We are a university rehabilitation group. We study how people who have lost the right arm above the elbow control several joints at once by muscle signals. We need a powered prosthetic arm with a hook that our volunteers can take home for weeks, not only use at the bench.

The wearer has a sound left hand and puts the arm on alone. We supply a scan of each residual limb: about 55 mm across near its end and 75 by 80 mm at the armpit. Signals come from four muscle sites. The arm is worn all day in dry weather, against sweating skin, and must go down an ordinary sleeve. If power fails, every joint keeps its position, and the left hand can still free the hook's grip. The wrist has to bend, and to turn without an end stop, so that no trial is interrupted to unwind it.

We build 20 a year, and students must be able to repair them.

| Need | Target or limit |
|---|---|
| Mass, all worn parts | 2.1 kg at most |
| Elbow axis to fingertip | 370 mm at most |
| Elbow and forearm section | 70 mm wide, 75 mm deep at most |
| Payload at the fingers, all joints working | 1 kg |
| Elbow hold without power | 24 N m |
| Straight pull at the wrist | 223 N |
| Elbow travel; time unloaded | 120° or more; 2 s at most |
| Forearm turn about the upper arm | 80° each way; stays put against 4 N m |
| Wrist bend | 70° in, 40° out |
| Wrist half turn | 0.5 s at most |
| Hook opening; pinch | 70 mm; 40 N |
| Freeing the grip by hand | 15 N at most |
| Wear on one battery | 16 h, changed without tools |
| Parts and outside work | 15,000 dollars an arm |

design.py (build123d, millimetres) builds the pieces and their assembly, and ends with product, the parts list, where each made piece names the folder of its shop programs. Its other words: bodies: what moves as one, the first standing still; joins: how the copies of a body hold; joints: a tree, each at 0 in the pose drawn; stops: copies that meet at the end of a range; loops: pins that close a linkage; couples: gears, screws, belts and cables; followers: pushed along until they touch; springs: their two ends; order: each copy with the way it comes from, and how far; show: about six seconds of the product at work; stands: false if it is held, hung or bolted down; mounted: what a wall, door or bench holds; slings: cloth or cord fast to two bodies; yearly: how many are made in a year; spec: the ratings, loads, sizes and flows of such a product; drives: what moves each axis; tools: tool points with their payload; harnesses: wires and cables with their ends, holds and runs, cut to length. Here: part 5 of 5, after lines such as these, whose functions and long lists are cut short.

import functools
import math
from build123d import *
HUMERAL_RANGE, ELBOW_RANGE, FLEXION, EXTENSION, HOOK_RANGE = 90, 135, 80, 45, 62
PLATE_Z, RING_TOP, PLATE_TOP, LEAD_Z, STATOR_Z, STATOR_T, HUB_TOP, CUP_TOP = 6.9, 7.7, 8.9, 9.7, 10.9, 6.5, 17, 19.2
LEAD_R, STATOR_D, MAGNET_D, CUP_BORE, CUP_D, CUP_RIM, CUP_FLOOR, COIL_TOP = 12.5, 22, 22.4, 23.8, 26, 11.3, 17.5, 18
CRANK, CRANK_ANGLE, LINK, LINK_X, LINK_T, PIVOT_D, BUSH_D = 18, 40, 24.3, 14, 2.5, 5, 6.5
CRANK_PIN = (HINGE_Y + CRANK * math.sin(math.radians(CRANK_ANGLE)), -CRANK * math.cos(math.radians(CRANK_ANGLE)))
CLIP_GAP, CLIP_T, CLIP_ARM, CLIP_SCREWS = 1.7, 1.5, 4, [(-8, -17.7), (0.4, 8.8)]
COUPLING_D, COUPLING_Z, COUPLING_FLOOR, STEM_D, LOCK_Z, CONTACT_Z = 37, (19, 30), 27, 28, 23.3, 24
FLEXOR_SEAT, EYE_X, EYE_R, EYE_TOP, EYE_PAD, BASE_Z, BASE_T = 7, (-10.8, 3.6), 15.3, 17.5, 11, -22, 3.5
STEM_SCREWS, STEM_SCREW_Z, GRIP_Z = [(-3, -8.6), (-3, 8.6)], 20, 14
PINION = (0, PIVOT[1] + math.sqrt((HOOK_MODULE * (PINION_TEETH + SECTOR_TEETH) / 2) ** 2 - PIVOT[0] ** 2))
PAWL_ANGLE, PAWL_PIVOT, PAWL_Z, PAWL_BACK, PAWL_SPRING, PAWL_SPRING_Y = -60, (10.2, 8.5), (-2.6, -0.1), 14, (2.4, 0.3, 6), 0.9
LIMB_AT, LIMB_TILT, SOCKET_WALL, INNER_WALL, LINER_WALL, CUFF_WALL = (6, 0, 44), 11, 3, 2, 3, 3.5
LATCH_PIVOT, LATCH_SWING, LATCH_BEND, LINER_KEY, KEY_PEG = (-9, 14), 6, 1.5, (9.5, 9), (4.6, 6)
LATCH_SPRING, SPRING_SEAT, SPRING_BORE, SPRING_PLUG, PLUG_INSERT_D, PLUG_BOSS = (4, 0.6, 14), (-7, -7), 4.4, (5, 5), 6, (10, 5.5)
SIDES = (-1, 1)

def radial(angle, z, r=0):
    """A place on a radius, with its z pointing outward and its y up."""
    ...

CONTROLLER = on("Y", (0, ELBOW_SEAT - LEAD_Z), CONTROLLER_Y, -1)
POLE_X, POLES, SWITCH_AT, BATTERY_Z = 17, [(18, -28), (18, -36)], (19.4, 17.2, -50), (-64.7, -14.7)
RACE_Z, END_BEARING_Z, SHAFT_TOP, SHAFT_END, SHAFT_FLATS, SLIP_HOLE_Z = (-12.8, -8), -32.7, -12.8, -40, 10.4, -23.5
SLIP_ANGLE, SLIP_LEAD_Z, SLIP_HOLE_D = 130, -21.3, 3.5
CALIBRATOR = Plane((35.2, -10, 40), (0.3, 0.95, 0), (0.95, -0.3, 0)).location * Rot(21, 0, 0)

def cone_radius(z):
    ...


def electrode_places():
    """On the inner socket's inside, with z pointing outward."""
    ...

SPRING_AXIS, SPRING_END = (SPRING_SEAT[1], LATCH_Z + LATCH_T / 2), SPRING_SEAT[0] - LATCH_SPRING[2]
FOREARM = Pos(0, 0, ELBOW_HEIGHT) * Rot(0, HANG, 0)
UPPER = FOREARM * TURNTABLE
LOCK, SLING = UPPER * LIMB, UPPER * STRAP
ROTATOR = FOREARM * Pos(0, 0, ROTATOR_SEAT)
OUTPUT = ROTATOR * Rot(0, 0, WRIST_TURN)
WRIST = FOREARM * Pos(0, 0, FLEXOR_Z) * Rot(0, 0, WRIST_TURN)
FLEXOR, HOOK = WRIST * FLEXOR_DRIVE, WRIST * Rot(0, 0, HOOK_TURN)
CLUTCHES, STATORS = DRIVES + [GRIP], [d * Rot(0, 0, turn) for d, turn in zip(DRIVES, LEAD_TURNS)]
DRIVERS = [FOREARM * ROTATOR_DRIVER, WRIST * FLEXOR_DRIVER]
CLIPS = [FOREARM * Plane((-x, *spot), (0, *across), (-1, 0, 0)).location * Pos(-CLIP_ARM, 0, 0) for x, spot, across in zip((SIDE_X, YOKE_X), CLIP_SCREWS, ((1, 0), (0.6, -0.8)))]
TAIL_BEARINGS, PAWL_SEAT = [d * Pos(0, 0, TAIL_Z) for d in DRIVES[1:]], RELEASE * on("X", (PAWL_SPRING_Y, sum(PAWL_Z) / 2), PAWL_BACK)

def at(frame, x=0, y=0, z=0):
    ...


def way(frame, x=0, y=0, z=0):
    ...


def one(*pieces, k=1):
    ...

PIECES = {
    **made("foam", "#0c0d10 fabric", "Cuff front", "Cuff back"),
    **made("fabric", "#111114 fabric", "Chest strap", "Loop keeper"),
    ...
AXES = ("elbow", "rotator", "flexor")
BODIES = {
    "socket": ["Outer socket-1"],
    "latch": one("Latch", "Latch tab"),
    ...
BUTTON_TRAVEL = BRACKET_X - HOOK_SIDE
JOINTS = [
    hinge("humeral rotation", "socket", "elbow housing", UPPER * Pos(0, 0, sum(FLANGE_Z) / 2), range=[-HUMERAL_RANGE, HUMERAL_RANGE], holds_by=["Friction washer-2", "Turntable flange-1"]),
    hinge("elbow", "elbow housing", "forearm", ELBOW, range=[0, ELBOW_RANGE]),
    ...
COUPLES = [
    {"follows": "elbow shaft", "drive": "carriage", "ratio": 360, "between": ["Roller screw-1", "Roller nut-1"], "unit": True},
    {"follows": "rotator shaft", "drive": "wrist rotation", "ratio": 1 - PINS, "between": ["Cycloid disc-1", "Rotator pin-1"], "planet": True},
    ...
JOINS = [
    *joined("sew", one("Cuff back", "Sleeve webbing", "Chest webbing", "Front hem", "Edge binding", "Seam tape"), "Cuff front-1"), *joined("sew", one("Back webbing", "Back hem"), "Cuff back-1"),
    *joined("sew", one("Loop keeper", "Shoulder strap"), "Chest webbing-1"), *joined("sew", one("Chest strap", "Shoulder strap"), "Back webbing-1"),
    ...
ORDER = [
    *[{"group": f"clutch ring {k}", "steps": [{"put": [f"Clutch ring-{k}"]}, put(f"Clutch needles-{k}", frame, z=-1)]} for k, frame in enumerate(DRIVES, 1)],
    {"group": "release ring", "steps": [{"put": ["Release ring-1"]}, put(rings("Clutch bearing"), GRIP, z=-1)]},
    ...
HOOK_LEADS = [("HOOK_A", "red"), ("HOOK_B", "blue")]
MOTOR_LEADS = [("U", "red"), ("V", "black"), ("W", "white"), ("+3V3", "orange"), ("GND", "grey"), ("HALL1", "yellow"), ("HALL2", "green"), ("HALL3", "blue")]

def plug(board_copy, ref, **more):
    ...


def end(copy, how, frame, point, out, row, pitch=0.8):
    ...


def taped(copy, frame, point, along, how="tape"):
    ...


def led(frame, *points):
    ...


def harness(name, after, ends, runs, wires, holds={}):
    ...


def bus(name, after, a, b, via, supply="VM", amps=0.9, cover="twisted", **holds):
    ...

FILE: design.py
def motor_leads(k, board_copy, face, after, via):
    """Long enough to be soldered with the board turned over beside its seat."""
    wires = [[net, f"a.{pin}", f"b.{pin}", f"AWG{28 if pin < 4 else 32} PTFE {colour}", 2 if pin < 4 else 0.01] for pin, (net, colour) in enumerate(MOTOR_LEADS, 1)]
    ends = {"a": end(f"Stator-{k}", "lead", STATORS[k - 1], (0, LEAD_R, LEAD_Z), (0, 1, 0), (-1, 0, 0), 0.9), "b": plug(board_copy, "J1", out=way(face, z=1))}
    return harness(f"{AXES[k - 1].title()} motor leads", after, ends, [["a", *via, "b"]], wires)


def hook_plug(side):
    return {"on": "Hook motor-1", "by": "PicoBlade 2", "at": at(HOOK, 0, -14.5, PINION[1] + 13), "out": way(HOOK, y=side), "row": way(HOOK, x=1)}


def on_socket(angle, z, lift=1.4):
    return LOCK * radial(angle, z, cone_radius(z) + lift)


def round_socket(*spots):
    return [at(on_socket(*spot)) for spot in spots]


STUD_WAYS = [(-1, 0, 0)] * 4 + [(1, 0, 0)] * 4 + [(0, -1, 0)]
HARNESSES = [
    harness("Electrode loom", "Contact stud-9",
            {"board": plug("Signal board-1", "J1", after="@inner socket"),
             **{f"e{k}": end(f"Contact stud-{k}", "solder", UPPER * p, (1.5 * out[0], 1.5 * out[1], INNER_WALL + 0.7), out, (0, 0, 1)) for k, (p, out) in enumerate(zip(electrode_places(), STUD_WAYS), 1)}},
            [*[{"via": via, "cover": "twisted"} for via in (
                ["board", 72, *led(UPPER, (-3, 24, 26), (-6, 23, 31), (3, 25, 36), (5, 27, 44)), "trunk"],
                ["trunk", 40, *round_socket((96, 40)), "t125"], ["t125", 50, *round_socket((150, 51), (175, 51)), "t200"],
                ["trunk", 40, *round_socket((84, 40)), "t55"], ["t55", 50, *round_socket((30, 51), (5, 51)), "t340"])], ["trunk", 35, "e9"],
             *[[f"t{angle}", 25 - i, f"e{2 * k + i}"] for k, angle in enumerate((200, 125, 340, 55)) for i in (1, 2)]],
            [[f"E{k}", f"board.{k}", f"e{k}.1", "AWG32 PTFE " + ("green" if k == 9 else "white" if k % 2 else "grey"), 0.001] for k in range(1, 10)],
            {"trunk": taped("Inner socket-1", on_socket(90, 26), (), (0, 1, 0)), **{f"t{a}": taped("Inner socket-1", on_socket(a, 51, 1), (), (1, 0, 0)) for a in (125, 200, 55, 340)}}),
    harness("Calibration lead", "Calibration switch-1", {"a": end("Calibration switch-1", "lead", UPPER * CALIBRATOR, (), (0, 0, -1), (1, 0, 0)), "b": plug("Signal board-1", "J3", fitted_in_place=True)},
            [["a", 30, "b"]], [["KEY", "a.1", "b.1", "AWG32 PTFE blue", 0.001], ["GND", "a.2", "b.2", "AWG32 PTFE black", 0.001]]),

    bus("Socket bus", "Controller screw-1", plug("Controller board-1", "J3"), plug("Signal board-1", "J2"),
        [31, *led(FOREARM, (-21, -17, -37.5), (-24, -13, -31)), "plate", 36, *led(FOREARM, (-24, -13, -2)), "yoke", 80, *led(FOREARM, (-22, 4, 15)),
         *led(UPPER, (-13, 0, -7), (-2, 0, -4), (0, 0, 3), (6, -4, 6.5), (7, 5, 7), (-3, 8, 7.5), (-8, 0, 8), (-3, -3, 8.5))],
        "VSOCKET>VM", 0.03, None, **{name: {"by": f"Cable clip-{k}", "at": at(clip, z=CLIP_GAP / 2), "along": way(clip, y=1)} for k, (name, clip) in enumerate(zip(("plate", "yoke"), CLIPS), 1)}),
    harness("Battery loom", "@rear shell",
            {**{pole: end(f"Battery contact-{k}", "solder", FOREARM, (20.6, y - 3, z), (0.4, -0.9, 0), (0, 0, 1)) for k, (pole, (y, z)) in enumerate(zip(("minus", "plus"), POLES), 1)},
             "board": plug("Controller board-1", "J2"), "switch": end("Power switch-1", "solder", FOREARM, (24.4, SWITCH_AT[1] - 3.3, SWITCH_AT[2]), (0, -1, 0), (0, 0, 1), 2.5)},
            [["board", 26, *led(FOREARM, (21, -16, -44)), "plate"], ["plate", 18, "switch"], ["plate", 28, *led(FOREARM, (24, 7, -39)), "plus"],
             ["plate", 28, *led(FOREARM, (24.5, 6, -33)), "minus"]],
            [["CELLS", "plus.1", "switch.1", "AWG24 PTFE red", 2.4], ["VBAT", "switch.2", "board.1", "AWG24 PTFE red", 2.4], ["GND", "minus.1", "board.2", "AWG24 PTFE black", 2.4]],
            {"plate": taped("Inner side plate-1", FOREARM, (23.6, -3, -44), (0, 1, 0))}),
    harness("Angle sensor lead", "Controller screw-1", {"a": end("Angle sensor-1", "lead", FOREARM, (23.8, -10.4, -8.9), (0, 0, -1), (0, 1, 0)), "b": plug("Controller board-1", "J5")},
            [["a", 8.5, "plate", 31, *led(FOREARM, (24, -13.5, -30), (21.5, -17, -36)), "b"]],
            [[net, f"a.{k}", f"b.{k}", f"AWG30 PTFE {colour}", 0.01] for k, (net, colour) in enumerate((("+3V3", "red"), ("GND", "black"), ("ANGLE", "brown")), 1)],
            {"plate": taped("Inner side plate-1", FOREARM, (23.5, -10.2, -17.3), (0, 0, 1))}),
    motor_leads(1, "Controller board-1", FOREARM * CONTROLLER, "Controller board-1", [45, *led(FOREARM, (-19, -4, -82.7), (-16, -14, -82.7), (-7, -21, -82.7))]),
    motor_leads(2, "Driver board-1", DRIVERS[0], "Driver board-1", [38, *led(FOREARM, (-17.8, 4, -103), (-14, 13, -99), (-7, 20, -97.5), (-1.5, 21.5, -100))]),
    motor_leads(3, "Driver board-2", DRIVERS[1], "@adapter", [24, *led(WRIST, (16.7, 13.5, -10), (16.5, 10, -15.5), (16.7, 4, -16))]),
    bus("Rotator bus", "Board screw-4", plug("Controller board-1", "J4"), plug("Driver board-1", "J2"),
        [25, *led(FOREARM, (-21, -15, -61)), "plate", 55, *led(FOREARM, (-23.5, 12, -64), (-19, 22, -72), (-5, 29, -72.5))], "VWRIST>VM", plate=taped("Outer side plate-1", FOREARM, (-23.6, 0, -62), (0, 1, 0))),
    bus("Slip ring leads", "Board screw-4", end("Slip ring stator-1", "lead", ROTATOR * radial(SLIP_ANGLE, SLIP_LEAD_Z - 1), (0, 0, 13.45), (0, 0.6, 0.8), (1, 0, 0)), plug("Driver board-1", "J3", fitted_in_place=True),
        [31.5, "pylon", 26, *led(FOREARM, (-14, 16, -91))], cover=None, pylon=taped("Pylon-1", ROTATOR * radial(SLIP_ANGLE, 6), (0, 0, 17.5), (0, 1, 0))),
    bus("Rotor leads", "Contact pads-1", end("Slip ring rotor-1", "lead", OUTPUT, (7, 0, SLIP_HOLE_Z), (-1, 0, 0), (0, 1, 0)), end("Contact pads-1", "solder", WRIST, (0, 0, CONTACT_Z + 3), (0, 0, 1), (0, 1, 0), 1),
        [21, *led(OUTPUT, (0, 0, -25))], cover="sleeve"),
    bus("Flexor bus", "Contact pins-1", end("Contact pins-1", "lead", WRIST, (0, 0, CONTACT_Z - 3), (0, 0, -1), (0, 1, 0)), plug("Driver board-2", "J2", fitted_in_place=True),
        [11.5, "eye", 35, *led(WRIST, (-15.2, 0, 9.5), (-15.8, -2, -2))], cover=None, eye={"by": "Cable grip-1", "at": at(WRIST, EYE_X[0] + 2.5, 0, GRIP_Z + CLIP_GAP / 2), "along": way(WRIST, x=1)}),
    harness("Hook loom", "Stud screw-1", {"board": plug("Driver board-2", "J3", fitted_in_place=True), "plug": {**hook_plug(1), "mates": "Hook motor leads.plug"}},
            [["board", 13, *led(WRIST, (0, 13, -21)), "adapter", 32, *led(HOOK, (0, 0, -28), (0, -1, -34), (0, -6, -35.5)), "plug"]],
            [[net, f"board.{4 + k}", f"plug.{k}", f"AWG30 flex {colour}", 0.7] for k, (net, colour) in enumerate(HOOK_LEADS, 1)],
            {"adapter": taped("Hook adapter-1", WRIST, (0, 7, BASE_Z - 1.4), (0, 1, 0), "glue")}),
    harness("Hook motor leads", "Stud screw-1", {"plug": hook_plug(-1), "motor": end("Hook motor-1", "solder", HOOK, (8, -19, PINION[1] + 6), (0.5, -0.8, 0.4), (-0.6, 0, 0.8), 1.5)},
            [["plug", 21, *led(HOOK, (4, -24, -38.5)), "motor"]],
            [[net, f"plug.{k}", f"motor.{k}", f"AWG30 flex {colour}", 0.7] for k, (net, colour) in enumerate(HOOK_LEADS, 1)]),
]

product = {
    "name": "Powered above-elbow prosthesis with two-axis wrist and split hook",
    "yearly": 20,
    "pieces": PIECES, "bodies": BODIES, "joins": JOINS, "joints": JOINTS, "couples": COUPLES, "order": ORDER, "harnesses": HARNESSES,
    "loops": [{"between": [link, "elbow housing"], "at": at(FOREARM, side * LINK_X, *CRANK_PIN), "axis": way(FOREARM, x=1)} for side, link in zip(SIDES, ("outer link", "inner link"))],
    "stops": [*[{"joint": "humeral rotation", "at": side * HUMERAL_RANGE, "between": one("Stop pin", "Turntable flange")} for side in SIDES],
              *[{"joint": "latch", "at": end, "between": one("Latch", "Lock body")} for end in (0, LATCH_SWING)],
              *[{"joint": "hook release", "at": end, "between": one("Release button", stop)} for end, stop in ((0, "Switch bracket"), (BUTTON_TRAVEL, "Hook frame"))],
              *[{"joint": "power", "at": end, "between": one("Power slider", "Power switch")} for end in (0, 3.5)]],
    "springs": [{"copy": "Latch spring-1", "from": ["socket", at(LOCK, SPRING_END, *SPRING_AXIS)], "to": ["latch", at(LOCK, SPRING_SEAT[0], *SPRING_AXIS)]},
                {"copy": "Pawl spring-1", "from": ["hand", at(PAWL_SEAT, z=PAWL_SPRING[2])], "to": ["release pawl", at(PAWL_SEAT)]}],
    "slings": [["Elbow bellows-1", "elbow housing", "forearm"]],
    "followers": [{"joint": "release pawl", "between": one("Release pawl", "Release button"), "toward": -1}],
    # Each brushless motor gives 0.034 N m without end, 0.048 N m at the drivers' 2 A limit, and 5900 rpm idle; the roller clutches are the brakes.
    # Planets and clutch pass 0.9 of it, screw or cycloid 0.8. The elbow's figures hold at a right angle; its lever is 14 mm there, 10 straight (6.3 N m rated), 18 at most, 12 folded
    "drives": [{"joint": "elbow", "by": ["Stator-1", "Magnet ring-1"], "rated": 8.5, "peak": 12, "speed": 90, "brake": True},
               {"joint": "wrist rotation", "by": ["Stator-2", "Magnet ring-2"], "rated": 1.55, "peak": 2.2, "speed": 500, "brake": True},
               {"joint": "wrist flexion", "by": ["Stator-3", "Magnet ring-3"], "rated": 1.65, "peak": 2.3, "speed": 450, "brake": True},
               {"joint": "hook", "by": ["Hook motor-1", "Hook motor shaft-1"], "rated": 1.5, "peak": 4, "speed": 75, "brake": True}],
    "tools": [{"on": "Fixed finger-1", "at": at(HOOK, 1, -16, -140), "payload_kg": 1}],
    "show": [{"move": joints, "seconds": seconds} for joints, seconds in (
        ({"elbow": 85}, 1.2), ({"wrist rotation": 90}, 0.5), ({"hook": 45}, 0.7), ({"wrist flexion": 40}, 0.4), ({"hook": 0}, 0.7), ({"elbow": 130, "humeral rotation": 25}, 0.8),
        ({"wrist flexion": -35}, 0.5), ({"wrist rotation": 0}, 0.5), ({"wrist flexion": 0}, 0.3), ({"elbow": 0, "humeral rotation": 0}, 1.7))],
    "stands": False, "mounted": ["Inner socket-1"],      # worn: the limb holds the liner, the shoulder the cuff and strap
    # The mass is an estimate: 1000 g of arm, 300 g of hook, 550 g of socket, liner and harness.
    "spec": {"grams": 1850, "volts": 14.8, "loads": [{"joint": "elbow", "newton_metres": 24}, {"on": "Hook adapter-1", "newtons": 223, "way": way(FOREARM, z=-1)}]},
}
